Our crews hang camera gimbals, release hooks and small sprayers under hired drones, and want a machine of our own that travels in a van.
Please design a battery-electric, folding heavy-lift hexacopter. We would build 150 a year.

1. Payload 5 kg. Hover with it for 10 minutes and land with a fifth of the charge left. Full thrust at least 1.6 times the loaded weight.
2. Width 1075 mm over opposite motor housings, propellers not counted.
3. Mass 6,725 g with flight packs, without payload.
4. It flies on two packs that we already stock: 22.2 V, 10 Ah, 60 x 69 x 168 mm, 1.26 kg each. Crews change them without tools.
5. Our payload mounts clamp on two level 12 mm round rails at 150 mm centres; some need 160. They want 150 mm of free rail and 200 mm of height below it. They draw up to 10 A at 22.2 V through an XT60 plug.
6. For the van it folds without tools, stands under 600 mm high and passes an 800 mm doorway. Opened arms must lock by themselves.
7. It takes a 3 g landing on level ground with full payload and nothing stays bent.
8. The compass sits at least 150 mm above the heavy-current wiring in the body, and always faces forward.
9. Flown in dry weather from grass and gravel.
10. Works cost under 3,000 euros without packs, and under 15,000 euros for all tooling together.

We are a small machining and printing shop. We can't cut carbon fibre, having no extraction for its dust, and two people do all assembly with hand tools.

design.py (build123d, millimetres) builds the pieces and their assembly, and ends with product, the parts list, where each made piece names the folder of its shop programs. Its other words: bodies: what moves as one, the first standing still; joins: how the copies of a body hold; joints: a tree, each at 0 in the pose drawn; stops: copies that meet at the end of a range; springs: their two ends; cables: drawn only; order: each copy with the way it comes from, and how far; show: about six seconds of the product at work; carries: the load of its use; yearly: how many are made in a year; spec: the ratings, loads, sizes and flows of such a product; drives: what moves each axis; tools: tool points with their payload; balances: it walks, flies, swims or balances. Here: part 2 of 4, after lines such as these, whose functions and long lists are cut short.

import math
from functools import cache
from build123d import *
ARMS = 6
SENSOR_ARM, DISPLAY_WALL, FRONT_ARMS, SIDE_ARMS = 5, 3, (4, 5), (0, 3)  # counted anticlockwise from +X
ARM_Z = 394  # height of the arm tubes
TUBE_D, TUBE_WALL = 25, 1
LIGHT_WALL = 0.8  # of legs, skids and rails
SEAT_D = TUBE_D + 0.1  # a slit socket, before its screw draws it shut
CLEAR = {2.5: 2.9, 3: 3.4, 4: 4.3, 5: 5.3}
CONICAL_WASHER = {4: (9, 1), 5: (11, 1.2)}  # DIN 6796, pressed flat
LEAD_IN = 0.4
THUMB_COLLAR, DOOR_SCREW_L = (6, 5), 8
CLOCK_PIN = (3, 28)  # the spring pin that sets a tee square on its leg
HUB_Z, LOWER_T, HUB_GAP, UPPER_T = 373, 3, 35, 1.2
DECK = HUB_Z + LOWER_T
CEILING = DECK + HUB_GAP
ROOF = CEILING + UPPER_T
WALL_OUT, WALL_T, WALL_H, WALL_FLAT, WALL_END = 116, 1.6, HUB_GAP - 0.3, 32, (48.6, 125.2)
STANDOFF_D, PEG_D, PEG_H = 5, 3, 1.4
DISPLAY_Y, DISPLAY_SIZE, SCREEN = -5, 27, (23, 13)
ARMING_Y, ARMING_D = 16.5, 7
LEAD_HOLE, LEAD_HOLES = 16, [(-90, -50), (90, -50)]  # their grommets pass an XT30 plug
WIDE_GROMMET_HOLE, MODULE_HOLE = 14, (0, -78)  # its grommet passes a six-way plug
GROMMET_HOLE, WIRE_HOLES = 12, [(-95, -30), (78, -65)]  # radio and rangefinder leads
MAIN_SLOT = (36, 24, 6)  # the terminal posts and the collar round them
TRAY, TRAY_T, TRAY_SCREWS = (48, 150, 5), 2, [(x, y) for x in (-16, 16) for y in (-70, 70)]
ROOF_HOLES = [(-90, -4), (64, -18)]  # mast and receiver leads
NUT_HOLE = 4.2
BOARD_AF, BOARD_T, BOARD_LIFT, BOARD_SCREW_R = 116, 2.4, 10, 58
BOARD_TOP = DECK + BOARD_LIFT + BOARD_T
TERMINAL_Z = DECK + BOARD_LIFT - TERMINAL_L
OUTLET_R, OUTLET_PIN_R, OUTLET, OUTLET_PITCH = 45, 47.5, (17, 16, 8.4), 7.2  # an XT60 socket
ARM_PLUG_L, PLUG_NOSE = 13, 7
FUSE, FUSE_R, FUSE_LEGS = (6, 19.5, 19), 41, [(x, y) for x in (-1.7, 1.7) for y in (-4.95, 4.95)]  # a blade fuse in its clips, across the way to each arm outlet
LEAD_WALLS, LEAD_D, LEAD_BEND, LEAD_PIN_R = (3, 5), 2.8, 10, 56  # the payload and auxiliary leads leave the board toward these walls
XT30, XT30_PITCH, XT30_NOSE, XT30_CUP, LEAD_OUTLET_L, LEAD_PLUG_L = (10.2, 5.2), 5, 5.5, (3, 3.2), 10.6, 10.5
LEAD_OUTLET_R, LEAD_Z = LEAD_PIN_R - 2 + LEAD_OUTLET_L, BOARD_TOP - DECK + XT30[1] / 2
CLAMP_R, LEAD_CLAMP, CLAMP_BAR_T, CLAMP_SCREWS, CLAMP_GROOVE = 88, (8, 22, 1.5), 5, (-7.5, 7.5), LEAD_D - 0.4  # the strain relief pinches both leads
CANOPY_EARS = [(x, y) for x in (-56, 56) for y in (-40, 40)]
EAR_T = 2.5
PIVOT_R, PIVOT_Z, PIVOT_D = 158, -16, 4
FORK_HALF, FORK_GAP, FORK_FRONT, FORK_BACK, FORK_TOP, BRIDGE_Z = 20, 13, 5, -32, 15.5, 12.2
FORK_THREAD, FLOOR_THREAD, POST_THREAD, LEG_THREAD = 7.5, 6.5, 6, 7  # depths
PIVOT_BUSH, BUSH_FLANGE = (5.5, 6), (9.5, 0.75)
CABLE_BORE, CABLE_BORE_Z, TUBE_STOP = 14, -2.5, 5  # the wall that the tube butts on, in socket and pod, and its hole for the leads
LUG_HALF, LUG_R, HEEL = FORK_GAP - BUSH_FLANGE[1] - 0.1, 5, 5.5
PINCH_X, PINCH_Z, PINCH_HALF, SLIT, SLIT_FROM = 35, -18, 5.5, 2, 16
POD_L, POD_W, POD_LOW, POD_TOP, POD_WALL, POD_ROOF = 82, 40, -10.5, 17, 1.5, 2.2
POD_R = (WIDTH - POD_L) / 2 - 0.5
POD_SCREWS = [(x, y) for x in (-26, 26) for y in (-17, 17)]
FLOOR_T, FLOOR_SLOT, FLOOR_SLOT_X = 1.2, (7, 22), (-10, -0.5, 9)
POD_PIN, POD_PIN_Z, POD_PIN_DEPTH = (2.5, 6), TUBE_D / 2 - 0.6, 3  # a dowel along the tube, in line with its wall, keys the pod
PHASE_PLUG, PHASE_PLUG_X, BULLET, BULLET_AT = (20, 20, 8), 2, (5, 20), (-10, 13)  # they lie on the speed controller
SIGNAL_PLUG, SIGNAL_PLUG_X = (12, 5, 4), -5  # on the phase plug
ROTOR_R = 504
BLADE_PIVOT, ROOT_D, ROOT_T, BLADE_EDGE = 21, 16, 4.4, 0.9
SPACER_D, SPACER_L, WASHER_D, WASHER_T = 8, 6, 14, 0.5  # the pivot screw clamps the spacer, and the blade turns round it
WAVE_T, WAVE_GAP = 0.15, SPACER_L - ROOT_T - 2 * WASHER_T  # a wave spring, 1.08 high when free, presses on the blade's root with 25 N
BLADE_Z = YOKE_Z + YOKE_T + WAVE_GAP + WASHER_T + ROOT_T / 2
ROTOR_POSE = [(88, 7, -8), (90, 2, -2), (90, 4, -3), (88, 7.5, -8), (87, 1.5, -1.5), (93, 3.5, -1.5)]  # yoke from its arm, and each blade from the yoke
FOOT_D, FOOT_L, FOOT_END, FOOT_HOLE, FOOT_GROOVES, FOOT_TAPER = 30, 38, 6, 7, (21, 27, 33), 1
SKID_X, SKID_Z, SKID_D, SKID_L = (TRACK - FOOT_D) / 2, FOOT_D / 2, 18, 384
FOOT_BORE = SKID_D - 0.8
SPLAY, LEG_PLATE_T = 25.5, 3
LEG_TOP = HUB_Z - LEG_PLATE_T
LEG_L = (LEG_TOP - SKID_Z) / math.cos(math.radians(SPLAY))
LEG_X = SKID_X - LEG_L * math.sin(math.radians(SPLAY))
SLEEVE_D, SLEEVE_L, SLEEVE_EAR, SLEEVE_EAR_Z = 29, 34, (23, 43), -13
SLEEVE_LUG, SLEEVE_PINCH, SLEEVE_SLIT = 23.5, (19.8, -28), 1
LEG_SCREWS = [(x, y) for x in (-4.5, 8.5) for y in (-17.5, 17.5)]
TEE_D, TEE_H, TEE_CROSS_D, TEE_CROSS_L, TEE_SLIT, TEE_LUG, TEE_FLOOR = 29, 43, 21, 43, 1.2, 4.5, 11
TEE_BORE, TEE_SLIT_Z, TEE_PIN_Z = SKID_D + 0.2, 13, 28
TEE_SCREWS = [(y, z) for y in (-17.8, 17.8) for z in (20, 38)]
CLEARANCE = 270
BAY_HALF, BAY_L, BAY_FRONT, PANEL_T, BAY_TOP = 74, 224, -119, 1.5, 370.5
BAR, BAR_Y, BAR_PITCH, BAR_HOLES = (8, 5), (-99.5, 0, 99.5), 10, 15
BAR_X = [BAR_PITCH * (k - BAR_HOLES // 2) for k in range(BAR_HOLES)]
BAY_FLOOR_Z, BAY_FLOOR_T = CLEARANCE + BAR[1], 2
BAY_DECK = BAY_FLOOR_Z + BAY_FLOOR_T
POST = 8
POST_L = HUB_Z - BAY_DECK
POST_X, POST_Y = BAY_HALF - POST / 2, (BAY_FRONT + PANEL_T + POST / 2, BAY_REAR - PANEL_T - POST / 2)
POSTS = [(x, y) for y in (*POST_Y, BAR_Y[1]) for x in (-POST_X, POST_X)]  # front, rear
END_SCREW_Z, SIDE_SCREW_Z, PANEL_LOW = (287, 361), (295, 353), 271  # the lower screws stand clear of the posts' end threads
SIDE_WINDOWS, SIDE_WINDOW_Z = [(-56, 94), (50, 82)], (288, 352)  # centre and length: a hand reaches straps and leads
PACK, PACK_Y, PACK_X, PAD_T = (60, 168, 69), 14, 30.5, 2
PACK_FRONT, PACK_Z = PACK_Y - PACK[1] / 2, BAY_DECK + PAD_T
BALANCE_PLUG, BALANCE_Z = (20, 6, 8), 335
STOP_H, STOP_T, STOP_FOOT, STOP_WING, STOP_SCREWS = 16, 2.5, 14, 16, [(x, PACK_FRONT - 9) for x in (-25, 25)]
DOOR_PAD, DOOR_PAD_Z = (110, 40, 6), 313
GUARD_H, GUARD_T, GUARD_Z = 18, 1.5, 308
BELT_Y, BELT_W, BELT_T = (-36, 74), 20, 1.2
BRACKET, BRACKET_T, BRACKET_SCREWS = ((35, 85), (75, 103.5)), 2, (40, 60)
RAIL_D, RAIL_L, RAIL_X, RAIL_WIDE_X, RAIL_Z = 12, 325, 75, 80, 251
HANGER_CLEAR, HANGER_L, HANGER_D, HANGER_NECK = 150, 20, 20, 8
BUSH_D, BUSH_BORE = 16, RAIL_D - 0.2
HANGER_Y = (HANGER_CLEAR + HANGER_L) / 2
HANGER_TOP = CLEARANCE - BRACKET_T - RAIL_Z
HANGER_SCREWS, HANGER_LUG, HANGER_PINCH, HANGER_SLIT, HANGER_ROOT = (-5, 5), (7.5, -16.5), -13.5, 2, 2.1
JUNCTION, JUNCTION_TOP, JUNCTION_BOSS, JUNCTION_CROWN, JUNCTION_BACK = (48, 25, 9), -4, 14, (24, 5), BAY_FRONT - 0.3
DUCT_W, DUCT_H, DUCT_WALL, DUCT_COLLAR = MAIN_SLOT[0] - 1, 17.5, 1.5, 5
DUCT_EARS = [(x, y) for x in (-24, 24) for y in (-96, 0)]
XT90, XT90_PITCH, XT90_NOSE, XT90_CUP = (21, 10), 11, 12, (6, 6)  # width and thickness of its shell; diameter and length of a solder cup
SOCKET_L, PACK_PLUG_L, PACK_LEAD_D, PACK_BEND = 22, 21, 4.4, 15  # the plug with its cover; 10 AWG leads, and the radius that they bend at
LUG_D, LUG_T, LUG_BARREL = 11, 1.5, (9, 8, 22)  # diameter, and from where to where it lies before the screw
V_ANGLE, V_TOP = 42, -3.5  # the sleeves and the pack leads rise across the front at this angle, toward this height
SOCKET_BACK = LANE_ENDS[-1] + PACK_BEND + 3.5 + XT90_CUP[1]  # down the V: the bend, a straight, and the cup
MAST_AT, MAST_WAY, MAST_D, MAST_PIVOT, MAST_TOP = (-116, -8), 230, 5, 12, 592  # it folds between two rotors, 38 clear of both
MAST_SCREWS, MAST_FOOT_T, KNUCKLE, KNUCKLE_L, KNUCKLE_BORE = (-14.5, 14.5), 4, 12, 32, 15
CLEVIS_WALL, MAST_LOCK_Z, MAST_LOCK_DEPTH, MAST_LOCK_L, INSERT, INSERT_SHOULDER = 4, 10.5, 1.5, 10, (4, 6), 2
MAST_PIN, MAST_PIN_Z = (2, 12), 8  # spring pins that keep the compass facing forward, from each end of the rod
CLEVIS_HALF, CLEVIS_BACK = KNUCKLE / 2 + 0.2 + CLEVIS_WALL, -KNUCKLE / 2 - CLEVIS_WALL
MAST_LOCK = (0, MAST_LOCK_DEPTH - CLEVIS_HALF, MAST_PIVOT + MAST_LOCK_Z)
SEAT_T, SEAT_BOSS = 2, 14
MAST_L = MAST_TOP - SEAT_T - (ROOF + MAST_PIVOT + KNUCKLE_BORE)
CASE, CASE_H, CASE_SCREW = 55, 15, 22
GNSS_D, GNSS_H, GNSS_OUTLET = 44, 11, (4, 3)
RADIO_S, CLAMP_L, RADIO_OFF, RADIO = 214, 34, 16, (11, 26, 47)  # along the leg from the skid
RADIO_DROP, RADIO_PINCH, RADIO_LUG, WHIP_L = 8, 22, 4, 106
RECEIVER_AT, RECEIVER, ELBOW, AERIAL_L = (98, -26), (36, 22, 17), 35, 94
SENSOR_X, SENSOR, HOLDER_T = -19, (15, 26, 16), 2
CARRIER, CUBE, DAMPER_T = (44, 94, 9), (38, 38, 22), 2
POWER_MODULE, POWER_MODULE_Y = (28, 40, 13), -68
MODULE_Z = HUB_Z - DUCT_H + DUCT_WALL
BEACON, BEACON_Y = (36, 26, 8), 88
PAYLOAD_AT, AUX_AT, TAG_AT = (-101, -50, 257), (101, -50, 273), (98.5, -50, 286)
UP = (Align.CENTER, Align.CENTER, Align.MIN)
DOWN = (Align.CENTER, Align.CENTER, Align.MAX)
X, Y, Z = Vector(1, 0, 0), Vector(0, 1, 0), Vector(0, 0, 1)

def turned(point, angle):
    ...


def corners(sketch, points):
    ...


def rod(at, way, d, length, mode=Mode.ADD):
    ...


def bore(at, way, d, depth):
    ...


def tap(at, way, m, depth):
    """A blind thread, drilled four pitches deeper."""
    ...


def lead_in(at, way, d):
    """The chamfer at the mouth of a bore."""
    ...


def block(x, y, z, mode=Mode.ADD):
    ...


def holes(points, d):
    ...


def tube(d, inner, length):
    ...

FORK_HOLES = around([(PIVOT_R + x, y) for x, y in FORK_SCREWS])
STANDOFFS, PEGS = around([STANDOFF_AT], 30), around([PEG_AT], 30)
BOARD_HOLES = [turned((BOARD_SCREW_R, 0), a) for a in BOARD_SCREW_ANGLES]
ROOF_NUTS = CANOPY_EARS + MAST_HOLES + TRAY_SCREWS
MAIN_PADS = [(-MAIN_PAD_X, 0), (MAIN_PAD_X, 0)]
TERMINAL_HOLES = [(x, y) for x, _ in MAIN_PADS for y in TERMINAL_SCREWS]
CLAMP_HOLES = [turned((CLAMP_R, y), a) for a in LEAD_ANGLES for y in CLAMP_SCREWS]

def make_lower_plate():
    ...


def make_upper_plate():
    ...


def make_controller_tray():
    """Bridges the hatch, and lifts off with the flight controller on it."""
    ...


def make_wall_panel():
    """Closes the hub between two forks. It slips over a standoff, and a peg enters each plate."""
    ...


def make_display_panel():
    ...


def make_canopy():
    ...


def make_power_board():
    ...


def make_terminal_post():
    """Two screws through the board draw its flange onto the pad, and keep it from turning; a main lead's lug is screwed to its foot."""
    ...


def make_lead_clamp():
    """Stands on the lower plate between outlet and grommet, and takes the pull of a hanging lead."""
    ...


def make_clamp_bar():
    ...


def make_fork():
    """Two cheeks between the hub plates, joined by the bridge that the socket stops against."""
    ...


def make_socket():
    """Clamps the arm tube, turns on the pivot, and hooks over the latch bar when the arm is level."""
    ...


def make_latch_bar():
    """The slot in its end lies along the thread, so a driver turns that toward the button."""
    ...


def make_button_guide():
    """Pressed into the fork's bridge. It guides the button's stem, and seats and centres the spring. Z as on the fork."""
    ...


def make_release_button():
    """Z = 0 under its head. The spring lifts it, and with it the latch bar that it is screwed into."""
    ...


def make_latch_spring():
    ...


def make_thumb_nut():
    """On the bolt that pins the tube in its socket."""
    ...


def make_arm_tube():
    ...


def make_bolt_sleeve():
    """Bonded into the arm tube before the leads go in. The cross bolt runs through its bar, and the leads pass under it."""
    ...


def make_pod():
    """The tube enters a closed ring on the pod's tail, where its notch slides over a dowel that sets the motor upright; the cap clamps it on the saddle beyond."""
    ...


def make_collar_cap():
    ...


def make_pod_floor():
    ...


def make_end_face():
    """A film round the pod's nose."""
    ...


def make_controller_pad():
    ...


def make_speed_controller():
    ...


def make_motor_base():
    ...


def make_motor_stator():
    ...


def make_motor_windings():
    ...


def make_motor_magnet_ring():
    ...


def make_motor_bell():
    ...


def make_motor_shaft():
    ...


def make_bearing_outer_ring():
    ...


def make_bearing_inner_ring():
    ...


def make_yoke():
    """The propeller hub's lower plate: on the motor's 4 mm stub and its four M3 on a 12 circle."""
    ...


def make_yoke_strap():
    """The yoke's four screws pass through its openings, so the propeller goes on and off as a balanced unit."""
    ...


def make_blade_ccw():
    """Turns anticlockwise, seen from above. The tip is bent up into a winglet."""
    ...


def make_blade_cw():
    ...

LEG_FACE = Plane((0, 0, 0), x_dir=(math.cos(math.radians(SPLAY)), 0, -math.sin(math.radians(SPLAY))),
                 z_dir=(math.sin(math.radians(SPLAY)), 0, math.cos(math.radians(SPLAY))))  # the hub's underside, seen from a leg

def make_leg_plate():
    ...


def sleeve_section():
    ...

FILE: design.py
def ear_section():
    """The sleeve with the two ears that the hub's screws go into."""
    x = SLEEVE_EAR[0] / 2
    y = math.sqrt(SLEEVE_D ** 2 / 4 - x ** 2)
    with BuildSketch() as ears:
        RectangleRounded(*SLEEVE_EAR, 3)
        Rectangle(SLEEVE_LUG, 2 * PINCH_HALF, align=(Align.MIN, Align.CENTER))
        fillet(ears.vertices().group_by(Axis.X)[-1], 0.8)
        fillet(corners(ears, [(x, -PINCH_HALF), (x, PINCH_HALF)]), 6)
        Circle(SLEEVE_D / 2)
        fillet(corners(ears, [(-x, -y), (-x, y)]), 6)
    return ears.sketch


def make_leg_bracket():
    """A slit sleeve along the leg, cut to the splay where it lies under the hub."""
    with BuildPart() as bracket:
        with BuildSketch(Plane.XY.offset(-SLEEVE_L)):
            add(sleeve_section())
        extrude(amount=SLEEVE_L + SLEEVE_EAR_Z)
        with BuildSketch(Plane.XY.offset(SLEEVE_EAR_Z)):
            add(ear_section())
        extrude(amount=SLEEVE_L)
        split(bisect_by=LEG_FACE, keep=Keep.BOTTOM)
        bore((0, 0, -SLEEVE_L), Z, SEAT_D, 2 * SLEEVE_L)
        chamfer(bracket.faces().sort_by(Axis.Z)[0].inner_wires()[0].edges(), LEAD_IN)
        block((0, SLEEVE_D), (-SLEEVE_SLIT / 2, SLEEVE_SLIT / 2), (-SLEEVE_L, 0), Mode.SUBTRACT)
        bore((SLEEVE_PINCH[0], 0, SLEEVE_PINCH[1]), -Y, CLEAR[3], PINCH_HALF)
        bore((SLEEVE_PINCH[0], 0, SLEEVE_PINCH[1]), Y, 3, PINCH_HALF)
        for x, y in LEG_SCREWS:
            tap(LEG_FACE.from_local_coords((x, y, 0)), -LEG_FACE.z_dir, 3, LEG_THREAD)
    return bracket.part


def make_leg_tube():
    with BuildPart() as leg:
        with Locations((0, 0, TEE_FLOOR - LEG_L)):
            add(tube(TUBE_D, TUBE_D - 2 * LIGHT_WALL, LEG_L))
        split(bisect_by=LEG_FACE, keep=Keep.BOTTOM)
        bore((-TUBE_D, 0, TEE_PIN_Z - LEG_L), X, CLOCK_PIN[0], 2 * TUBE_D)
    return leg.part


def make_skid_tube():
    return tube(SKID_D, SKID_D - 2 * LIGHT_WALL, SKID_L)


def tee_sleeve():
    """The sleeve with its two fins, seen along the leg."""
    root = math.sqrt(TEE_D ** 2 / 4 - TEE_LUG ** 2)
    with BuildSketch() as sleeve:
        Circle(TEE_D / 2)
        Rectangle(2 * TEE_LUG, TEE_CROSS_L)
        fillet(corners(sleeve, [(x, y) for x in (-TEE_LUG, TEE_LUG) for y in (-root, root)]), 5.2)
    return sleeve.sketch


def tee_body():
    """The part under the sleeve, seen along the leg."""
    x, y = turned((TEE_D / 2, 0), 20)
    with BuildSketch() as body:
        Circle(TEE_D / 2)
        quarter = [(x, y), (TEE_CROSS_D / 2, TEE_D / 2)]
        half = [(x, -y) for x, y in quarter[::-1]] + quarter
        Polygon(*half, *[(-x, -y) for x, y in half], align=None)
    return body.sketch


def tee_taper():
    """Seen along the skid, the sleeve runs down to the cross tube."""
    x, z = turned((TEE_CROSS_D / 2, 0), -19)
    with BuildSketch() as taper:
        Circle(TEE_CROSS_D / 2)
        half = [(x, z), (TEE_D / 2, TEE_FLOOR - 1.5), (TEE_D / 2, TEE_H)]
        Polygon(*half, *[(-x, z) for x, z in half[::-1]], align=None)
    return taper.sketch


def tee_end():
    """A fin on the cross tube, seen along the skid."""
    root = math.sqrt(TEE_CROSS_D ** 2 / 4 - TEE_LUG ** 2)
    with BuildSketch() as end:
        Circle(TEE_CROSS_D / 2)
        Rectangle(2 * TEE_LUG, TEE_H, align=(Align.CENTER, Align.MIN))
        fillet(corners(end, [(-TEE_LUG, root), (TEE_LUG, root)]), 3.2)
        chamfer(end.vertices().group_by(Axis.Y)[-1], 1.5)
    return end.sketch


def make_tee():
    """The skid (along Y) is bonded in; the sleeve for the leg (along Z) is slit, pinched by four screws and pinned."""
    with BuildPart() as tee:
        with BuildSketch(Plane.XY.offset(TEE_FLOOR)):
            add(tee_body())
        extrude(amount=-TEE_D)
        with BuildSketch(Plane.XY.offset(TEE_FLOOR)):
            add(tee_sleeve())
        extrude(amount=TEE_H - TEE_FLOOR)
        with BuildSketch(Plane.XZ):
            add(tee_taper())
        extrude(amount=TEE_D / 2, both=True, mode=Mode.INTERSECT)
        for side in (-1, 1):
            with BuildSketch(Plane.XZ.offset(side * TEE_D / 2)):
                add(tee_end())
            extrude(amount=side * (TEE_CROSS_L - TEE_D) / 2)
            lead_in((0, side * TEE_CROSS_L / 2, 0), Y * -side, TEE_BORE)
        bore((0, 0, TEE_FLOOR), Z, SEAT_D, TEE_H)
        lead_in((0, 0, TEE_H), -Z, SEAT_D)
        bore((0, -TEE_H, 0), Y, TEE_BORE, 2 * TEE_H)
        block((-TEE_SLIT / 2, TEE_SLIT / 2), (-TEE_H, TEE_H), (TEE_SLIT_Z, TEE_H), Mode.SUBTRACT)
        bore((-TEE_D / 2, 0, TEE_PIN_Z), X, CLOCK_PIN[0], TEE_D)
        for y, z in TEE_SCREWS:
            bore((-TEE_LUG, y, z), X, CLEAR[3], 2 * TEE_LUG)
    return tee.part


def make_foot():
    r = FOOT_D / 2
    with BuildPart() as foot:
        with BuildSketch(Plane.XZ) as section:
            Polygon((FOOT_HOLE / 2, 0), (r, 0), (r, FOOT_L / 2 - 2), (r - FOOT_TAPER, FOOT_L), (FOOT_BORE / 2, FOOT_L), (FOOT_BORE / 2, FOOT_END), (FOOT_HOLE / 2, FOOT_END), align=None)
            fillet(corners(section, [(r, 0)]), 5)
            fillet(corners(section, [(r - FOOT_TAPER, FOOT_L)]), 2)
            holes([(r - FOOT_TAPER * (2 * z / FOOT_L - 1), z) for z in FOOT_GROOVES], 2.8)
        revolve(axis=Axis.Z)
    return foot.part


# ---------------------------------------------------------------- battery bay and rails

BAR_NUTS = [(x, BAR_Y[0]) for x in (-POST_X, POST_X)]
BELT_X = PACK_X + PACK[0] / 2


def make_bay_floor():
    with BuildPart() as floor:
        with BuildSketch():
            with Locations((0, BAY_FRONT + BAY_L / 2)):
                RectangleRounded(2 * BAY_HALF, BAY_L - 2 * PANEL_T, 1)
            holes(POSTS + BAR_NUTS + STOP_SCREWS, CLEAR[3])
            with Locations(*[(s * (BELT_X + 1), y) for s in (-1, 1) for y in BELT_Y]):
                SlotOverall(BELT_W + 5, 4, rotation=90, mode=Mode.SUBTRACT)
        extrude(amount=BAY_FLOOR_T)
    return floor.part


def make_bay_side():
    """Drawn flat: X along the bay, Y its height over the ground."""
    low, high = SIDE_WINDOW_Z
    with BuildPart() as side:
        with BuildSketch():
            with Locations((BAY_FRONT + BAY_L / 2, (BAY_FLOOR_Z + BAY_TOP) / 2)):
                RectangleRounded(BAY_L - 2 * PANEL_T, BAY_TOP - BAY_FLOOR_Z, 1.5)
            holes([(y, z) for y in POST_Y for z in SIDE_SCREW_Z], CLEAR[3])
            for y, length in SIDE_WINDOWS:
                with Locations((y, (low + high) / 2)):
                    RectangleRounded(length, high - low, 8, mode=Mode.SUBTRACT)
        extrude(amount=PANEL_T)
    return side.part


END_SCREWS = [(x, z) for x in (-POST_X, POST_X) for z in END_SCREW_Z]


def make_bay_door():
    with BuildPart() as door:
        with BuildSketch():
            with Locations((0, (PANEL_LOW + BAY_TOP) / 2)):
                RectangleRounded(2 * (BAY_HALF + PANEL_T), BAY_TOP - PANEL_LOW, 1.5)
            holes(END_SCREWS, CLEAR[3])
        extrude(amount=PANEL_T)
    return door.part


def make_bay_front():
    """Notched from above for the pack junction's duct."""
    with BuildPart() as front:
        add(make_bay_door())
        with BuildSketch():
            with Locations((0, HUB_Z)):
                RectangleRounded(DUCT_W + 1, 2 * DUCT_H + 1, 1.6)
        extrude(amount=PANEL_T, mode=Mode.SUBTRACT)
    return front.part


def make_bay_post():
    with BuildPart() as post:
        Box(POST, POST, POST_L, align=UP)
        tap((0, 0, POST_L), -Z, 3, POST_THREAD)
        tap((0, 0, 0), Z, 3, POST_THREAD)
        for z in END_SCREW_Z:
            bore((0, -POST / 2, z - BAY_DECK), Y, 3, POST)
        for z in SIDE_SCREW_Z:
            bore((-POST / 2, 0, z - BAY_DECK), X, 3, POST)
    return post.part


def make_cross_bar():
    """A row of M3 threads at 10 pitch, for the rail brackets and for payloads."""
    with BuildPart() as bar:
        with BuildSketch():
            Rectangle(2 * BAY_HALF, BAR[0])
            holes([(x, 0) for x in BAR_X[1:-1]], 3)
            holes([(BAR_X[0], 0), (BAR_X[-1], 0)], CLEAR[3])
        extrude(amount=BAR[1])
    return bar.part


def make_rail_bracket():
    """The outer pair of hanger holes sets the rails 160 apart."""
    (x0, x1), (y0, y1) = BRACKET
    with BuildPart() as bracket:
        with BuildSketch():
            with Locations(((x0 + x1) / 2, (y0 + y1) / 2)):
                RectangleRounded(x1 - x0, y1 - y0, 2)
            holes([(x, BAR_Y[2]) for x in (*BRACKET_SCREWS, POST_X)], CLEAR[3])
            holes([(x, HANGER_Y + y) for x in (RAIL_X, RAIL_WIDE_X) for y in HANGER_SCREWS], CLEAR[3])
        extrude(amount=BRACKET_T)
    return bracket.part


def hanger_section():
    width, low = HANGER_LUG
    with BuildSketch() as section:
        Circle(HANGER_D / 2)
        Rectangle(HANGER_NECK, HANGER_TOP, align=(Align.CENTER, Align.MIN))
        Rectangle(width, -low, align=(Align.CENTER, Align.MAX))
        fillet([v for v in section.vertices() if abs(v.Y) > 1 and math.hypot(v.X, v.Y) < HANGER_D / 2 + 1], HANGER_ROOT)
        fillet(section.vertices().group_by(Axis.Y)[0] + section.vertices().group_by(Axis.Y)[-1], 0.6)
        Circle(BUSH_D / 2, mode=Mode.SUBTRACT)
    return section.sketch


def make_hanger():
    with BuildPart() as hanger:
        with BuildSketch():
            add(hanger_section())
        extrude(amount=HANGER_L / 2, both=True)
        block((-HANGER_SLIT / 2, HANGER_SLIT / 2), (0, HANGER_LUG[1]), (-HANGER_L, HANGER_L), Mode.SUBTRACT)
        for z in HANGER_SCREWS:
            bore((0, 0, z), Y, 3, HANGER_TOP)
        bore((-HANGER_D, HANGER_PINCH, 0), X, CLEAR[2.5], 2 * HANGER_D)
    return hanger.part


def make_rail_bush():
    return tube(BUSH_D, BUSH_BORE, HANGER_L)


def make_rail():
    return tube(RAIL_D, RAIL_D - 2 * LIGHT_WALL, RAIL_L)


def make_rail_plug():
    with BuildPart() as plug:
        Cylinder(RAIL_D / 2, 1.5, align=UP)
        rod((0, 0, 0), -Z, RAIL_D - 2 * LIGHT_WALL + 0.4, 8)
    return plug.part


def make_pack_pad():
    with BuildPart() as pad:
        with BuildSketch():
            RectangleRounded(2 * BELT_X - 4, PACK[1], 4)
        extrude(amount=PAD_T)
    return pad.part


def make_pack_stop():
    """The packs slide in between its wings until they meet it. Y = 0 at their front ends."""
    with BuildPart() as stop:
        with BuildSketch():
            half = [(BELT_X + STOP_T, -STOP_T), (BELT_X + STOP_T + 1.5, STOP_WING), (BELT_X + 2.5, STOP_WING), (BELT_X + 0.3, STOP_WING / 2), (BELT_X + 0.3, 0)]
            Polygon(*half, *[(-x, y) for x, y in half[::-1]], align=None)
        extrude(amount=STOP_H)
        block((-PACK_X - 5, PACK_X + 5), (-STOP_FOOT, 0), (0, STOP_T))
        for x in (-PACK_X - 5, -STOP_T / 2, PACK_X + 5 - STOP_T):
            with BuildSketch(Plane.YZ.offset(x)):
                Polygon((-STOP_FOOT, STOP_T), (-STOP_T, STOP_T), (-STOP_T, STOP_H), align=None)
            extrude(amount=STOP_T)
        for x, y in STOP_SCREWS:
            bore((x, y - PACK_FRONT, 0), Z, CLEAR[3], STOP_T)
    return stop.part


def make_door_pad():
    with BuildPart() as pad:
        with BuildSketch():
            RectangleRounded(*DOOR_PAD[:2], 4)
        extrude(amount=DOOR_PAD[2])
    return pad.part


def make_lead_guard():
    """Covers the side window's edge and the bay's front corner, where a pack's leads pass. X = 0 on the bay's side, Y = 0 on its front."""
    (middle, length), *_ = SIDE_WINDOWS
    span = middle - length / 2 - BAY_FRONT
    with BuildPart() as guard:
        with BuildSketch() as section:
            with Locations((-3, -GUARD_T - 0.1)):
                Rectangle(3 + GUARD_T, span + 2 * GUARD_T + 0.2, align=(Align.MIN, Align.MIN))
            fillet(section.vertices().group_by(Axis.X)[-1], GUARD_T)
            with Locations((0, -0.1)):
                Rectangle(3, span + 0.2, align=(Align.MAX, Align.MIN), mode=Mode.SUBTRACT)
        extrude(amount=GUARD_H / 2, both=True)
    return guard.part


def make_pack():
    with BuildPart() as pack:
        Box(*PACK, align=UP)
        fillet(pack.edges().filter_by(Axis.Y), 4)
    return pack.part


def make_pack_belt():
    height = BAY_FLOOR_T + PAD_T + PACK[2]
    with BuildPart() as belt:
        with BuildSketch(Plane.XZ) as loop:
            with Locations((0, height / 2)):
                RectangleRounded(2 * (BELT_X + BELT_T), height + 2 * BELT_T, 2 + BELT_T)
                RectangleRounded(2 * BELT_X, height, 2, mode=Mode.SUBTRACT)
        extrude(amount=BELT_W / 2, both=True)
    return belt.part

# ---------------------------------------------------------------- mast, radios and sensors

def make_mast_base():
    """A clevis. The collar of the mast's thumb screw seats in a counterbore in one cheek; backed out, it lets the screw swing through the slot and the mast fold onto the sill."""
    half, gap, height = KNUCKLE / 2, CLEVIS_HALF - CLEVIS_WALL, MAST_PIVOT + MAST_LOCK_Z + 6
    with BuildPart() as base:
        with BuildSketch():
            SlotOverall(2 * MAST_SCREWS[1] + 9, 12, rotation=90)
            holes([(0, y) for y in MAST_SCREWS], CLEAR[3])
        extrude(amount=MAST_FOOT_T)
        with BuildSketch(Plane.XZ) as cheek:
            Rectangle(-2 * CLEVIS_BACK, height, align=(Align.CENTER, Align.MIN))
            fillet(corners(cheek, [(-CLEVIS_BACK, height)]), 12)
        extrude(amount=CLEVIS_HALF, both=True)
        block((-half, KNUCKLE), (-gap, gap), (MAST_PIVOT - half, height), Mode.SUBTRACT)
        with BuildSketch(Plane.XZ.offset(gap)):
            with BuildLine(mode=Mode.PRIVATE) as swing:
                CenterArc((0, MAST_PIVOT), MAST_LOCK_Z, -10, 100)
            SlotArc(swing.edge(), CLEAR[3] + 0.2)
            with Locations((half - 0.5, MAST_PIVOT + MAST_LOCK_Z - 3.5)):
                Rectangle(KNUCKLE, KNUCKLE, align=(Align.MIN, Align.MIN))
        extrude(amount=CLEVIS_WALL, mode=Mode.SUBTRACT)
        bore((0, -CLEVIS_HALF, MAST_PIVOT), Y, CLEAR[3], 2 * CLEVIS_HALF)
        bore(MAST_LOCK, -Y, THUMB_COLLAR[0] + 0.3, MAST_LOCK_DEPTH)
    return base.part


def make_mast_knuckle():
    with BuildPart() as knuckle:
        with BuildSketch(Plane.XZ):
            Circle(KNUCKLE / 2 - 0.4)
            with Locations((0, 2)):
                Rectangle(KNUCKLE, KNUCKLE_L - 2, align=(Align.CENTER, Align.MIN))
            holes([(0, 0)], CLEAR[3])
        extrude(amount=KNUCKLE / 2, both=True)
        bore((0, 0, KNUCKLE_BORE), Z, MAST_D + 0.3, KNUCKLE_L)
        bore((0, -KNUCKLE / 2, MAST_LOCK_Z), Y, CLEAR[3], KNUCKLE)
        bore((0, KNUCKLE / 2, MAST_LOCK_Z), -Y, INSERT[0], KNUCKLE - INSERT_SHOULDER)  # the screw draws the insert onto this shoulder
        bore((0, -KNUCKLE / 2, KNUCKLE_BORE + MAST_PIN_Z), Y, *MAST_PIN)
    return knuckle.part


def make_mast_rod():
    with BuildPart() as mast:
        Cylinder(MAST_D / 2, MAST_L, align=UP)
        for z in (MAST_PIN_Z, MAST_L - MAST_PIN_Z):
            bore((0, -MAST_D, z), Y, MAST_PIN[0], 2 * MAST_D)
    return mast.part


CASE_HOLES = [(x, y) for x in (-CASE_SCREW, CASE_SCREW) for y in (-CASE_SCREW, CASE_SCREW)]


def make_antenna_seat():
    with BuildPart() as seat:
        with BuildSketch():
            RectangleRounded(CASE, CASE, 1.5)
            holes(CASE_HOLES, 2.5)
        extrude(amount=-SEAT_T)
        rod((0, 0, -SEAT_T), -Z, CASE - 5, 2.5)
        with Locations((0, 0, -SEAT_T - 2.5)):
            Cone(4.5, 8, SEAT_BOSS - 2.5, align=DOWN)
        bore((0, 0, -SEAT_T), -Z, MAST_D + 0.3, SEAT_BOSS)
        across = Vector(turned((0, 1), MAST_WAY))
        bore(across * -SEAT_BOSS - Z * (SEAT_T + MAST_PIN_Z), across, MAST_PIN[0], 2 * SEAT_BOSS)
    return seat.part


def make_antenna_case():
    """A round cap over the satellite receiver, with four screw blocks and a lobe that points forward."""
    with BuildPart() as case:
        Cylinder(GNSS_D / 2 + 3, CASE_H + 3, align=UP)
        chamfer(case.edges().sort_by(Axis.Z)[-1], 3)
        with BuildSketch():
            with Locations(*[(x * 0.96, y * 0.96) for x, y in CASE_HOLES]):
                RectangleRounded(12.5, 12.5, 1.5)
        extrude(amount=CASE_H - 2)
        block((-7, 7), (-CASE / 2 - 3, 0), (3, CASE_H + 4.5))
        bore((0, 0, 0), Z, GNSS_D + 1, CASE_H + 1)
        way_out = GNSS_OUTLET[0] + 0.3  # it keys the receiver by its lead's outlet
        bore((0, 0, 3), X, way_out, CASE)
        block((0, CASE), (-way_out / 2, way_out / 2), (0, 3), Mode.SUBTRACT)
        for x, y in CASE_HOLES:
            bore((x, y, 0), Z, 1.75, 8)
    return case.part


def make_gnss_receiver():
    with BuildPart() as receiver:
        Cylinder(GNSS_D / 2, GNSS_H - 4, align=UP)
        Box(25, 25, GNSS_H, align=UP)
        rod((0, 0, 3), X, GNSS_OUTLET[0], GNSS_D / 2 + GNSS_OUTLET[1])
    return receiver.part


def make_radio_clamp():
    with BuildPart() as clamp:
        with BuildSketch():
            RegularPolygon(TUBE_D / 2 + 2, 8, major_radius=False, rotation=22.5)
            Rectangle(28, 2 * RADIO_LUG - 2, align=(Align.MIN, Align.CENTER))
            with Locations((RADIO_PINCH + 2, 0)):
                Rectangle(10, 2 * RADIO_LUG)
            Rectangle(RADIO_OFF, 22, align=(Align.MAX, Align.CENTER))
            Circle(TUBE_D / 2, mode=Mode.SUBTRACT)
            Rectangle(30, 1.5, align=(Align.MIN, Align.CENTER), mode=Mode.SUBTRACT)
        extrude(amount=CLAMP_L / 2, both=True)
        bore((RADIO_PINCH, -RADIO_LUG, 0), Y, CLEAR[3], 2 * RADIO_LUG)
    return clamp.part


def make_telemetry_radio():
    with BuildPart() as radio:
        Box(*RADIO)
        fillet(radio.edges().filter_by(Axis.Z), 1.5)
    return radio.part


def make_telemetry_antenna():
    with BuildPart() as whip:
        rod((0, 0, 0), -Z, 8.5, 26)
        with Locations((0, 0, -26)):
            Cone(3, 3.7, WHIP_L - 26, align=DOWN)
        fillet(whip.edges().sort_by(Axis.Z)[0], 2.5)
    return whip.part


def make_control_receiver():
    with BuildPart() as receiver:
        Box(*RECEIVER, align=UP)
        fillet(receiver.edges().filter_by(Axis.Z), 2)
        rod((RECEIVER[0] / 2, 0, 12), X, 8, 9)  # SMA socket
    return receiver.part


def make_control_antenna():
    with BuildPart() as aerial:
        with BuildSketch(Plane.YZ.offset(9)):  # SMA nut
            RegularPolygon(4, 6, major_radius=False)
        extrude(amount=4)
        rod((9, 0, 0), X, 7.5, ELBOW - 16)
        rod((9, 0, 0), X, 5, ELBOW - 9)  # the elbow's knuckle
        rod((ELBOW, 0, -4.5), Z, 8, AERIAL_L + 4.5)
        fillet(aerial.edges().sort_by(Axis.Z)[-1], 3)
    return aerial.part


def make_sensor_holder():
    """Hangs on the pod floor's two inner screws. X as on the pod."""
    x, (length, width, height) = SENSOR_X, SENSOR
    with BuildPart() as holder:
        with BuildSketch():
            with Locations((POD_SCREWS[0][0], 0)):
                SlotOverall(POD_W, 7, rotation=90)
            with Locations((x - 1, 0)):
                RectangleRounded(length + 2, width + 3, 1)
            holes(POD_SCREWS[:2], CLEAR[2.5])
        extrude(amount=-HOLDER_T)
        for side in (-1, 1):
            block((x - length / 2 + 6, x + length / 2 - 1), (side * (width / 2 + 0.2), side * (width / 2 + 1.5)), (0, -height))
            block((x - 1, x + 3), (side * (width / 2 + 1), side * (width / 2 + 8)), (0, -height))
    return holder.part


def make_rangefinder():
    with BuildPart() as sensor:
        Box(*SENSOR, align=DOWN)
        fillet(sensor.edges().filter_by(Axis.Z), 1.5)
        for y, d in ((-6.5, 10), (5.5, 12)):
            rod((0, y, -SENSOR[2]), -Z, d, 5)
            bore((0, y, -SENSOR[2] - 4), -Z, d - 2.5, 1)
    return sensor.part


def make_damper_pad():
    with BuildPart() as pad:
        with BuildSketch():
            RectangleRounded(CARRIER[0] - 4, CARRIER[1] - 14, 3)
        extrude(amount=DAMPER_T)
    return pad.part


def module(size, radius=2):
    """The case of a bought electronic unit, standing on Z = 0."""
    with BuildPart() as case:
        Box(*size, align=UP)
        fillet(case.edges().filter_by(Axis.Z), radius)
    return case.part


def make_display():
    with BuildPart() as display:
        Box(DISPLAY_SIZE, DISPLAY_SIZE, 4, align=DOWN)
        Box(SCREEN[0] - 1.5, SCREEN[1] - 1.5, WALL_T - 0.3, align=UP)
    return display.part


def make_arming_button():
    with BuildPart() as button:
        Cylinder(4.5, 1.2, align=UP)
        Cylinder(2.5, 2.5, align=UP)
        Cylinder(ARMING_D / 2, 11, align=DOWN)
    return button.part


def keyed(width, thick):
    """The section of an XT plug: two corners are cut off against reversed poles."""
    with BuildSketch() as section:
        Rectangle(width, thick)
        chamfer(section.vertices().group_by(Axis.X)[-1], thick * 0.28)
    return section.sketch


def xt_socket(width, thick, length, nose=PLUG_NOSE, pitch=0, cup=None):
    """Z = 0 at its mouth. On a lead, it has a solder cup behind each contact."""
    with BuildPart() as shell:
        with BuildSketch():
            add(keyed(width, thick))
        extrude(amount=-length)
        with BuildSketch():
            add(keyed(width - 2, thick - 2))
        extrude(amount=-nose, mode=Mode.SUBTRACT)
        if cup:
            for x in (-pitch / 2, pitch / 2):
                rod((x, 0, -length), -Z, *cup)
    return shell.part


def xt_plug(width, thick, length, nose=PLUG_NOSE):
    """Z = 0 on its socket's mouth."""
    with BuildPart() as body:
        with BuildSketch():
            add(keyed(width, thick))
        extrude(amount=length)
        with BuildSketch():
            add(keyed(width - 2, thick - 2))
        extrude(amount=-nose)
        for side in (-1, 1):
            for z in (2, 4, 6):  # grip ribs
                block((-width / 3, width / 5), (side * (thick / 2 - 0.4), side * thick), (z, z + 1), Mode.SUBTRACT)
    return body.part


def make_bullet_pair():
    """Plug and socket, mated, in their sleeves."""
    with BuildPart() as pair:
        with Locations((0, 0, BULLET[0] / 2)):
            Cylinder(BULLET[0] / 2, BULLET[1], rotation=(0, 90, 0))
        chamfer(pair.edges().filter_by(GeomType.CIRCLE), 0.5)
    return pair.part


SOCKET_Y = JUNCTION_BACK - DUCT_WALL - 0.2 - XT90[0] / 2
V_PLANES = [Plane((0, SOCKET_Y, V_TOP), x_dir=-Y, z_dir=(s * math.cos(math.radians(V_ANGLE)), 0, -math.sin(math.radians(V_ANGLE)))) for s in (-1, 1)]  # Z down each side of the V
PLUG_SEATS = [plane.offset(SOCKET_BACK + SOCKET_L).location for plane in V_PLANES]  # Z out of each socket


def junction_face(inset=0):
    """The head from the front: a bar with a crown above, a round boss below, and a sleeve down each side of the V."""
    (width, _, height), (span, rise) = JUNCTION, JUNCTION_CROWN
    sleeve, reach = XT90[1] + 2 * DUCT_WALL + 0.4, SOCKET_BACK + SOCKET_L
    with BuildSketch() as face:
        with Locations((0, JUNCTION_TOP - height + 3)):
            Circle(JUNCTION_BOSS)
        with Locations(*[Pos(0, V_TOP) * Rot(0, 0, a) for a in (-V_ANGLE, 180 + V_ANGLE)]):
            Rectangle(reach, sleeve, align=(Align.MIN, Align.CENTER))
        with Locations((0, JUNCTION_TOP)):
            Rectangle(width, JUNCTION_BOSS, align=(Align.CENTER, Align.MIN), mode=Mode.SUBTRACT)
            RectangleRounded(width, height, 1.5, align=(Align.CENTER, Align.MAX))
        with BuildLine():
            ThreePointArc((-span / 2, JUNCTION_TOP), (0, JUNCTION_TOP + rise), (span / 2, JUNCTION_TOP))
            Line((span / 2, JUNCTION_TOP), (-span / 2, JUNCTION_TOP))
        make_face()
        if inset:
            offset(amount=-inset)
    return face.sketch


def junction_room():
    """Behind each socket a channel holds the solder cups, and lets both leads turn into the duct."""
    with BuildSketch() as room:
        with Locations(*[Pos(0, V_TOP) * Rot(0, 0, a) for a in (-V_ANGLE, 180 + V_ANGLE)]):
            Rectangle(SOCKET_BACK, XT90[1] - 2, align=(Align.MIN, Align.CENTER))
        with Locations((0, DUCT_WALL - DUCT_H)):
            Rectangle(DUCT_W - 2 * DUCT_WALL, DUCT_H, align=(Align.CENTER, Align.MIN))
        add(junction_face(DUCT_WALL), mode=Mode.INTERSECT)
    return room.sketch


def make_pack_junction():
    """The sleeves on its head hold both packs' sockets, each against a shoulder. The duct behind it shrouds the main leads and the power module all the way to the board's terminal posts."""
    (width, depth, _), floor, (_, slot, radius) = JUNCTION, DUCT_WALL - DUCT_H, MAIN_SLOT
    end, pocket = slot / 2 - 0.5, (XT90[0] + 0.2, XT90[1] + 0.2)
    with BuildPart() as junction:
        with BuildSketch() as plan:
            with Locations((0, end)):
                Rectangle(DUCT_W, end - JUNCTION_BACK, align=(Align.CENTER, Align.MAX))
            fillet(plan.vertices().group_by(Axis.Y)[-1], radius)
        extrude(plan.sketch, amount=DUCT_COLLAR)
        extrude(plan.sketch, amount=-DUCT_H)
        block((-DUCT_W, DUCT_W), (JUNCTION_BACK, radius - end), (0, DUCT_COLLAR), Mode.SUBTRACT)
        with BuildSketch():
            with Locations(*[(x - math.copysign(4, x), y) for x, y in DUCT_EARS]):
                SlotOverall(17, 9)
            holes(DUCT_EARS, CLEAR[3])
        extrude(amount=-EAR_T)
        with BuildSketch(Plane.XY.offset(floor)) as room:
            with Locations((0, end - DUCT_WALL)):
                Rectangle(DUCT_W - 2 * DUCT_WALL, end - JUNCTION_BACK - 2 * DUCT_WALL, align=(Align.CENTER, Align.MAX))
            fillet(room.vertices().group_by(Axis.Y)[-1], radius - DUCT_WALL)
        extrude(amount=DUCT_H + DUCT_COLLAR, mode=Mode.SUBTRACT)

        barrel, start, stop = LUG_BARREL
        level = TERMINAL_Z - HUB_Z - barrel / 2
        block((-DUCT_WALL / 2, DUCT_WALL / 2), (-stop - 6, end), (floor, 0))  # between the poles
        block((-DUCT_W / 2, DUCT_W / 2), (2 - stop, -start - 4), (floor, level))  # it holds the lugs under the posts
        for x, y in MAIN_PADS:
            bore((x, -stop, level), Y, barrel, stop - start)
            bore((x, y, floor), -Z, CONICAL_WASHER[5][0] + 0.5, DUCT_WALL)

        with BuildSketch(Plane.XZ.offset(-JUNCTION_BACK)):
            add(junction_face())
        extrude(amount=depth)
        with BuildSketch(Plane.XZ.offset(-SOCKET_Y)):
            add(junction_room())
        extrude(amount=pocket[0] / 2, both=True, mode=Mode.SUBTRACT)
        with BuildSketch(Plane.XZ.offset(-SOCKET_Y)):  # the way into the duct
            add(junction_room())
            with Locations((0, floor)):
                Rectangle(DUCT_W - 2 * DUCT_WALL, DUCT_H, align=(Align.CENTER, Align.MIN), mode=Mode.INTERSECT)
        extrude(amount=SOCKET_Y - JUNCTION_BACK - DUCT_WALL, mode=Mode.SUBTRACT)
        for seat in PLUG_SEATS:
            with Locations(seat):
                Box(*pocket, SOCKET_L, align=DOWN, mode=Mode.SUBTRACT)
            with BuildSketch(seat):
                Rectangle(pocket[0] + 2 * LEAD_IN, pocket[1] + 2 * LEAD_IN)
            extrude(amount=-LEAD_IN, taper=45, mode=Mode.SUBTRACT)
        with BuildSketch(Plane.XZ.offset(depth - JUNCTION_BACK)):
            with Locations((0, JUNCTION_TOP - 2.5)):
                Ellipse(JUNCTION_BOSS - 1, 10)
                Rectangle(width, JUNCTION_BOSS, align=(Align.CENTER, Align.MIN), mode=Mode.SUBTRACT)
        extrude(amount=-1, mode=Mode.SUBTRACT)
    return junction.part


def make_main_lug():
    """Z = 0 on its terminal post's foot; the lead comes from -Y."""
    barrel, start, stop = LUG_BARREL
    with BuildPart() as lug:
        with BuildSketch():
            Circle(LUG_D / 2)
            Rectangle(barrel - 1, start + 2, align=(Align.CENTER, Align.MAX))
            holes([(0, 0)], CLEAR[5])
        extrude(amount=-LUG_T)
        rod((0, -start, -barrel / 2), -Y, barrel, stop - start)
    return lug.part


def make_lead_tag():
    with BuildPart() as tag:
        Cylinder(4.6, 12)
        block((0, 44), (-0.25, 0.25), (-6, 6))
        Cylinder(4.1, 12, mode=Mode.SUBTRACT)
    return tag.part


def plug(width, thick, length, pitch):
    """An XT plug on a free lead; the leads enter at Z = 0 and the contacts look down."""
    with BuildPart() as body:
        with BuildSketch():
            add(keyed(width, thick))
        extrude(amount=PLUG_NOSE - length)
        with BuildSketch():
            add(keyed(width - 1.5, thick - 1.5))
        extrude(amount=-length)
        with BuildSketch(Plane.XZ):  # the groove between the leads
            Polygon((-2, 0), (0, -length / 2), (2, 0), align=None)
        extrude(amount=thick, both=True, mode=Mode.SUBTRACT)
        for x in (-pitch / 2, pitch / 2):
            bore((x, 0, -length), Z, thick * 0.45, length / 2)
            for z in (-3, -5, -7):  # grip ribs
                for side in (-1, 1):
                    block((x - 1, x + 1), (side * (thick / 2 - 0.4), side * thick), (z, z + 1), Mode.SUBTRACT)
    return body.part


def grommet(hole, panel, wall):
    r = hole / 2
    with BuildPart() as ring:
        with BuildSketch(Plane.XZ) as section:
            Polygon((r - wall, wall), (r - wall, -panel - wall), (r - 0.4, -panel - wall), (r + 0.6, -panel), (r, -panel), (r, 0), (r + wall, 0), (r + wall, wall), align=None)
            fillet(section.vertices().group_by(Axis.Y)[-1], 0.8)
        revolve(axis=Axis.Z)
    return ring.part


def cable_tie(d, cable):
    """Round a tube of diameter d and a cable that lies on its +X side."""
    r, at = cable / 2 + 0.1, d / 2 + cable / 2 + 0.1
    with BuildPart() as tie:
        with BuildSketch():
            for grow, mode in ((0.8, Mode.ADD), (0, Mode.SUBTRACT)):
                a = math.degrees(math.acos((d / 2 - r) / at))
                p, q = turned((d / 2 + grow, 0), a), turned((r + grow, 0), a)
                with BuildLine(mode=Mode.PRIVATE) as band:
                    ThreePointArc(p, (-d / 2 - grow, 0), (p[0], -p[1]))
                    Line((p[0], -p[1]), (at + q[0], -q[1]))
                    ThreePointArc((at + q[0], -q[1]), (at + r + grow, 0), (at + q[0], q[1]))
                    Line((at + q[0], q[1]), p)
                make_face(band.edges(), mode=mode)
        extrude(amount=1.25, both=True)
        block((at + r + 0.3, at + r + 3.5), (-2, 2), (-2, 2))
    return tie.part


# ---------------------------------------------------------------- standard parts

def screw(m, length, head, height, key, dome=False, shoulder=None):
    with BuildPart() as piece:
        Cylinder(head / 2, height, align=UP)
        chamfer(piece.edges().sort_by(Axis.Z)[-1], *((height * 0.7, head * 0.2) if dome else (height * 0.1,)))
        rod((0, 0, 0), -Z, m, length)
        if shoulder:
            rod((0, 0, 0), -Z, *shoulder)
        with BuildSketch(Plane.XY.offset(height)):
            RegularPolygon(key / 2, 6, major_radius=False)
        extrude(amount=-height * 0.55, mode=Mode.SUBTRACT)
    return piece.part


@cache
def button_screw(m, length):
    return screw(m, length, *{2.5: (4.7, 1.4, 1.5), 3: (5.7, 1.65, 2), 4: (7.6, 2.2, 2.5), 5: (9.5, 2.75, 3)}[m], dome=True)


@cache
def cap_screw(m, length):
    return screw(m, length, *{2.5: (4.5, 2.5, 2), 3: (5.5, 3, 2.5)}[m])


def nut(m, flats, height, collar=0):
    with BuildPart() as piece:
        with BuildSketch():
            RegularPolygon(flats / 2, 6, major_radius=False)
        extrude(amount=height)
        if collar:
            rod((0, 0, height), Z, flats - 0.4, collar)
        bore((0, 0, 0), Z, m, height + collar)
    return piece.part


def make_press_nut():
    with BuildPart() as piece:
        Cylinder(3.15, 1.5, align=UP)
        Cylinder(NUT_HOLE / 2, 0.9, align=DOWN)
        Cylinder(1.5, 6, mode=Mode.SUBTRACT)
    return piece.part


def make_mast_insert():
    with BuildPart() as piece:
        Cylinder(INSERT[0] / 2, INSERT[1], align=DOWN)
        bore((0, 0, 0), -Z, 3, INSERT[1])
    return piece.part


def thumb_screw(length):
    with BuildPart() as piece:
        rod((0, 0, 0), Z, *THUMB_COLLAR)
        rod((0, 0, THUMB_COLLAR[1]), Z, 12, 2.5)
        rod((0, 0, 0), -Z, 3, length)
    return piece.part


def spring_pin(d, length):
    with BuildPart() as pin:
        Cylinder(d / 2, length)
        chamfer(pin.edges().filter_by(GeomType.CIRCLE), d / 5, d / 10)
        Cylinder(0.3 * d, length, mode=Mode.SUBTRACT)
        block((0, d), (-0.06 * d, 0.06 * d), (-length, length), Mode.SUBTRACT)
    return pin.part


def dowel(d, length):
    with BuildPart() as pin:
        Cylinder(d / 2, length, align=UP)
        chamfer(pin.edges().filter_by(GeomType.CIRCLE), d / 10)
    return pin.part


def conical_washer(m):
    return tube(CONICAL_WASHER[m][0], CLEAR[m], CONICAL_WASHER[m][1])


def make_pivot_bush():
    """Z = 0 under its flange."""
    with BuildPart() as bush:
        rod((0, 0, 0), Z, *BUSH_FLANGE)
        rod((0, 0, BUSH_FLANGE[1]), -Z, *PIVOT_BUSH)
        chamfer(bush.edges().group_by(Axis.Z)[0], LEAD_IN)
        bore((0, 0, BUSH_FLANGE[1]), -Z, PIVOT_D, PIVOT_BUSH[1])
    return bush.part


def make_wave_washer():
    """Three waves, at its working height."""
    rise = (WAVE_GAP - WAVE_T) / 2
    rims = [Edge.make_spline([(*turned((d / 2, 0), a), rise * (1 + math.cos(math.radians(3 * a)))) for a in range(0, 360, 10)], periodic=True) for d in (SPACER_D + 0.2, WASHER_D)]
    with BuildPart() as washer:
        extrude(Face.make_surface_from_curves(*rims), amount=WAVE_T, dir=Z)
    return washer.part


def make_standoff():
    return tube(STANDOFF_D, 3, HUB_GAP)


# ---------------------------------------------------------------- places

def facing(at, way):
    """Puts a screw's head, a nut or a washer at a point, on the side `way` of the work."""
    return Plane(at, z_dir=way).location


BLADE_SHOULDER, FOLD_SHOULDER, SHOULDER_THREAD = 10, 2 * FORK_HALF, 7  # the fold's nut stops on the shoulder, so it doesn't pinch the cheeks
ARM = [Rot(0, 0, 360 / ARMS * k) * Pos(0, 0, ARM_Z) for k in range(ARMS)]
HINGE = [a * Pos(PIVOT_R, 0, 0) for a in ARM]
POD = [a * Pos(POD_R, 0, 0) for a in ARM]
MOTOR = [a * Pos(ROTOR_R, 0, POD_TOP) for a in ARM]
ROTOR = [m * Rot(0, 0, pose[0]) for m, pose in zip(MOTOR, ROTOR_POSE)]
PIN = [r * Rot(0, 0, 180 * j) * Pos(BLADE_PIVOT, 0, -POD_TOP) for r in ROTOR for j in (0, 1)]
SWING = [angle for pose in ROTOR_POSE for angle in pose[1:]]
BLADE = [p * Pos(0, 0, BLADE_Z) * Rot(0, 0, angle) for p, angle in zip(PIN, SWING)]
WALL = [Rot(0, 0, 30 + 360 / ARMS * k) * Pos(0, 0, DECK) for k in range(ARMS)]
LEG = [Rot(0, 0, a) * Pos(LEG_X, 0, LEG_TOP) * Rot(0, -SPLAY, 0) for a in (0, 180)]
TEE = [leg * Pos(0, 0, -LEG_L) for leg in LEG]
RADIO_AT = TEE[1] * Pos(0, 0, RADIO_S)
RADIO_BOX = RADIO_AT * Pos(-RADIO_OFF - RADIO[0] / 2, 0, -RADIO_DROP)
MAST_FOOT = Pos(*MAST_AT, ROOF) * Rot(0, 0, MAST_WAY)
MAST_HEAD = Pos(*MAST_AT, MAST_TOP)
HANGERS = [(x, y) for y in (-HANGER_Y, HANGER_Y) for x in (-RAIL_X, RAIL_X)]
BRACKET_Z = CLEARANCE - BRACKET_T
JUNCTION_AT = Pos(0, 0, HUB_Z)
OUTLET_AT = Plane((OUTLET_R + OUTLET[0], 0, BOARD_TOP - ARM_Z + OUTLET[2] / 2), x_dir=Y, z_dir=X).location
LEAD_OUTLETS = [WALL[k] * Plane((LEAD_OUTLET_R, 0, LEAD_Z), x_dir=Y, z_dir=-X).location for k in LEAD_WALLS]
CLAMPS = [WALL[k] * Pos(CLAMP_R, 0, LEAD_Z) for k in LEAD_WALLS]
TRAY_TOP = ROOF + TRAY_T
PAYLOAD, AUX = Pos(*PAYLOAD_AT) * Rot(0, 6, 0) * Rot(0, 0, 35), Pos(*AUX_AT) * Rot(0, -14, 0) * Rot(0, 0, 90)
FLOOR_Z = POD_LOW - FLOOR_T
ARM_TIES, LEG_TIES, MAST_TIES = (265, 412), (283,), (488, 562)
SENSOR_LEAD, RADIO_LEAD, MAST_LEAD = 3, 3, 3

if __name__ == "__main__":
    lower_plate, upper_plate, wall_panel, display_panel, canopy = make_lower_plate(), make_upper_plate(), make_wall_panel(), make_display_panel(), make_canopy()
    fork, socket, latch_bar, latch_spring, thumb_nut, arm_tube = make_fork(), make_socket(), make_latch_bar(), make_latch_spring(), make_thumb_nut(), make_arm_tube()
    pod, collar_cap, pod_floor, end_face, controller_pad, esc = make_pod(), make_collar_cap(), make_pod_floor(), make_end_face(), make_controller_pad(), make_speed_controller()
    motor_base, stator, windings, magnet_ring, bell, shaft = make_motor_base(), make_motor_stator(), make_motor_windings(), make_motor_magnet_ring(), make_motor_bell(), make_motor_shaft()
    outer_ring, inner_ring = make_bearing_outer_ring(), make_bearing_inner_ring()
    yoke, yoke_strap, blade_ccw, blade_cw = make_yoke(), make_yoke_strap(), make_blade_ccw(), make_blade_cw()
    leg_plate, leg_bracket, leg_tube, skid_tube, tee, foot = make_leg_plate(), make_leg_bracket(), make_leg_tube(), make_skid_tube(), make_tee(), make_foot()
    bay_side, bay_post, cross_bar, rail_bracket, hanger = make_bay_side(), make_bay_post(), make_cross_bar(), make_rail_bracket(), make_hanger()
    rail_bush, rail, rail_plug, pack, pack_belt = make_rail_bush(), make_rail(), make_rail_plug(), make_pack(), make_pack_belt()
    standoff, spacer, press_nut, door_screw = make_standoff(), tube(6, 3, BOARD_LIFT), make_press_nut(), thumb_screw(DOOR_SCREW_L)
    arm_outlet, arm_plug, arm_fuse = xt_socket(*OUTLET[1:], OUTLET[0]), xt_plug(*OUTLET[1:], ARM_PLUG_L), module(FUSE, 1)
    pack_socket, pack_plug = xt_socket(*XT90, SOCKET_L, XT90_NOSE, XT90_PITCH, XT90_CUP), xt_plug(*XT90, PACK_PLUG_L, XT90_NOSE)
    lead_outlet, board_plug = xt_plug(*XT30, LEAD_OUTLET_L, XT30_NOSE), xt_socket(*XT30, LEAD_PLUG_L, XT30_NOSE, XT30_PITCH, XT30_CUP)
    lead_clamp, clamp_bar, lead_grommet, bolt_sleeve = make_lead_clamp(), make_clamp_bar(), grommet(LEAD_HOLE, LOWER_T, 2), make_bolt_sleeve()
    terminal_washer, lug_washer, pod_pin = conical_washer(4), conical_washer(5), dowel(*POD_PIN)
    phase_plug, signal_plug, bullet_pair, balance_plug = module(PHASE_PLUG, 1), module(SIGNAL_PLUG, 0.5), make_bullet_pair(), module(BALANCE_PLUG, 0.5)
    terminal_post, main_lug, lead_guard, lead_plug = make_terminal_post(), make_main_lug(), make_lead_guard(), plug(16, 8, 20, OUTLET_PITCH)
    deck_grommet, roof_grommet, arm_grommet = grommet(GROMMET_HOLE, LOWER_T, 2), grommet(WIDE_GROMMET_HOLE, UPPER_T, 2), grommet(CABLE_BORE, TUBE_STOP, 1.5)
    lock_nut, small_nut, clock_pin, mast_pin = nut(3, 5.5, 2.4, 1.6), nut(2.5, 5, 2), spring_pin(*CLOCK_PIN), spring_pin(*MAST_PIN)
    blade_spacer, wave_washer = tube(SPACER_D, PIVOT_D + 0.1, SPACER_L), make_wave_washer()
    blade_shim, blade_washer = tube(WASHER_D, SPACER_D + 0.1, WASHER_T), tube(WASHER_D, SPACER_D + 0.2, WASHER_T)
    release_button, button_guide, pivot_bush = make_release_button(), make_button_guide(), make_pivot_bush()
    blade_pivot, fold_pivot = (screw(3, length + SHOULDER_THREAD, 7, 3, 2, shoulder=(PIVOT_D - 0.04, length)) for length in (BLADE_SHOULDER, FOLD_SHOULDER))
    case_screw, tube_tie, mast_tie = screw(2.2, 6.5, 4.2, 1.8, 1.5, dome=True), cable_tie(TUBE_D, SENSOR_LEAD), cable_tie(MAST_D, MAST_LEAD)
    assembly = Compound(children=[
        Pos(0, 0, HUB_Z) * lower_plate,  # Lower plate
        Pos(0, 0, CEILING) * upper_plate,  # Upper plate

        *[w * wall_panel for k, w in enumerate(WALL) if k != DISPLAY_WALL],  # Wall panel
        WALL[DISPLAY_WALL] * display_panel,  # Display panel
        WALL[DISPLAY_WALL] * Pos(WALL_OUT - WALL_T, DISPLAY_Y, HUB_GAP / 2) * Plane.YZ.location * make_display(),  # Status display
        WALL[DISPLAY_WALL] * facing((WALL_OUT, ARMING_Y, HUB_GAP / 2), X) * make_arming_button(),  # Arming button
        WALL[DISPLAY_WALL] * facing((WALL_OUT - WALL_T, ARMING_Y, HUB_GAP / 2), -X) * nut(ARMING_D, 9, 2),  # Arming button nut
        *[Pos(x, y, DECK) * standoff for x, y in STANDOFFS],  # Standoff
        *[facing((x, y, HUB_Z), -Z) * button_screw(3, 8) for x, y in STANDOFFS],  # Lower standoff screw
        *[Pos(x, y, ROOF) * button_screw(3, 8) for x, y in STANDOFFS],  # Upper standoff screw
        *[Pos(x, y, DECK) * deck_grommet for x, y in WIRE_HOLES],  # Grommet
        *[Pos(x, y, DECK) * lead_grommet for x, y in LEAD_HOLES],  # Lead grommet
        *[Pos(x, y, ROOF) * roof_grommet for x, y in ROOF_HOLES],  # Roof grommet
        Pos(*MODULE_HOLE, DECK) * grommet(WIDE_GROMMET_HOLE, LOWER_T, 2),  # Module grommet
        *[Pos(x, y, DECK) * spacer for x, y in BOARD_HOLES],  # Board spacer
        *[facing((x, y, HUB_Z), -Z) * button_screw(3, 8) for x, y in BOARD_HOLES],  # Spacer screw
        Pos(0, 0, DECK + BOARD_LIFT) * make_power_board(),  # Power board
        *[Pos(x, y, BOARD_TOP) * button_screw(3, 6) for x, y in BOARD_HOLES],  # Board screw
        *[Pos(x, y, TERMINAL_Z) * terminal_post for x, y in MAIN_PADS],  # Terminal post
        *[Pos(x, y, BOARD_TOP) * terminal_washer for x, y in TERMINAL_HOLES],  # Terminal washer
        *[Pos(x, y, BOARD_TOP + CONICAL_WASHER[4][1]) * button_screw(4, 10) for x, y in TERMINAL_HOLES],  # Terminal screw
        *[a * OUTLET_AT * arm_outlet for a in ARM],  # Arm outlet
        *[a * Pos(FUSE_R, 0, BOARD_TOP - ARM_Z) * arm_fuse for a in ARM],  # Arm fuse
        *[a * OUTLET_AT * arm_plug for a in ARM],  # Arm plug
        *[place * lead_outlet for place in LEAD_OUTLETS],  # Lead outlet
        *[place * board_plug for place in LEAD_OUTLETS],  # Lead plug
        *[place * lead_clamp for place in CLAMPS],  # Lead clamp
        *[place * Rot(180, 0, 0) * clamp_bar for place in CLAMPS],  # Clamp bar
        *[Pos(x, y, DECK + LEAD_Z + CLAMP_BAR_T) * cap_screw(3, 25) for x, y in CLAMP_HOLES],  # Clamp screw
        *[facing((x, y, HUB_Z), -Z) * press_nut for x, y in CLAMP_HOLES],  # Clamp nut
        Pos(0, POWER_MODULE_Y, MODULE_Z) * module(POWER_MODULE),  # Power module
        Pos(0, BEACON_Y, DECK) * module(BEACON),  # Identification beacon
        *[facing((x, y, CEILING), -Z) * press_nut for x, y in ROOF_NUTS],  # Press nut
        *[Pos(x, y, DECK) * press_nut for x, y in DUCT_EARS],  # Junction nut
        Pos(0, 0, ROOF) * make_controller_tray(),  # Controller tray
        *[Pos(x, y, TRAY_TOP) * button_screw(3, 6) for x, y in TRAY_SCREWS],  # Tray screw
        Pos(0, 0, TRAY_TOP) * make_damper_pad(),  # Damper pad
        Pos(0, 0, TRAY_TOP + DAMPER_T) * module(CARRIER, 4),  # Flight controller carrier
        Pos(0, 0, TRAY_TOP + DAMPER_T + CARRIER[2]) * module(CUBE, 4),  # Flight controller cube
        Pos(0, 0, ROOF) * canopy,  # Canopy
        *[Pos(x, y, ROOF + EAR_T) * button_screw(3, 6) for x, y in CANOPY_EARS],  # Canopy screw

        *[h * fork for h in HINGE],  # Fork
        *[Pos(x, y, ROOF) * button_screw(3, 6) for x, y in FORK_HOLES],  # Upper fork screw
        *[facing((x, y, HUB_Z), -Z) * button_screw(3, 8) for k, (x, y) in enumerate(FORK_HOLES) if k // 4 not in SIDE_ARMS],  # Lower fork screw
        *[facing((x, y, LEG_TOP), -Z) * button_screw(3, 12) for k, (x, y) in enumerate(FORK_HOLES) if k // 4 in SIDE_ARMS],  # Leg plate screw
        *[h * facing((0, FORK_HALF, PIVOT_Z), Y) * fold_pivot for h in HINGE],  # Fold pivot
        *[h * facing((0, -FORK_HALF, PIVOT_Z), -Y) * lock_nut for h in HINGE],  # Fold nut
        *[h * facing((0, s * LUG_HALF, PIVOT_Z), Y * s) * pivot_bush for h in HINGE for s in (-1, 1)],  # Pivot bush
        *[h * button_guide for h in HINGE],  # Button guide
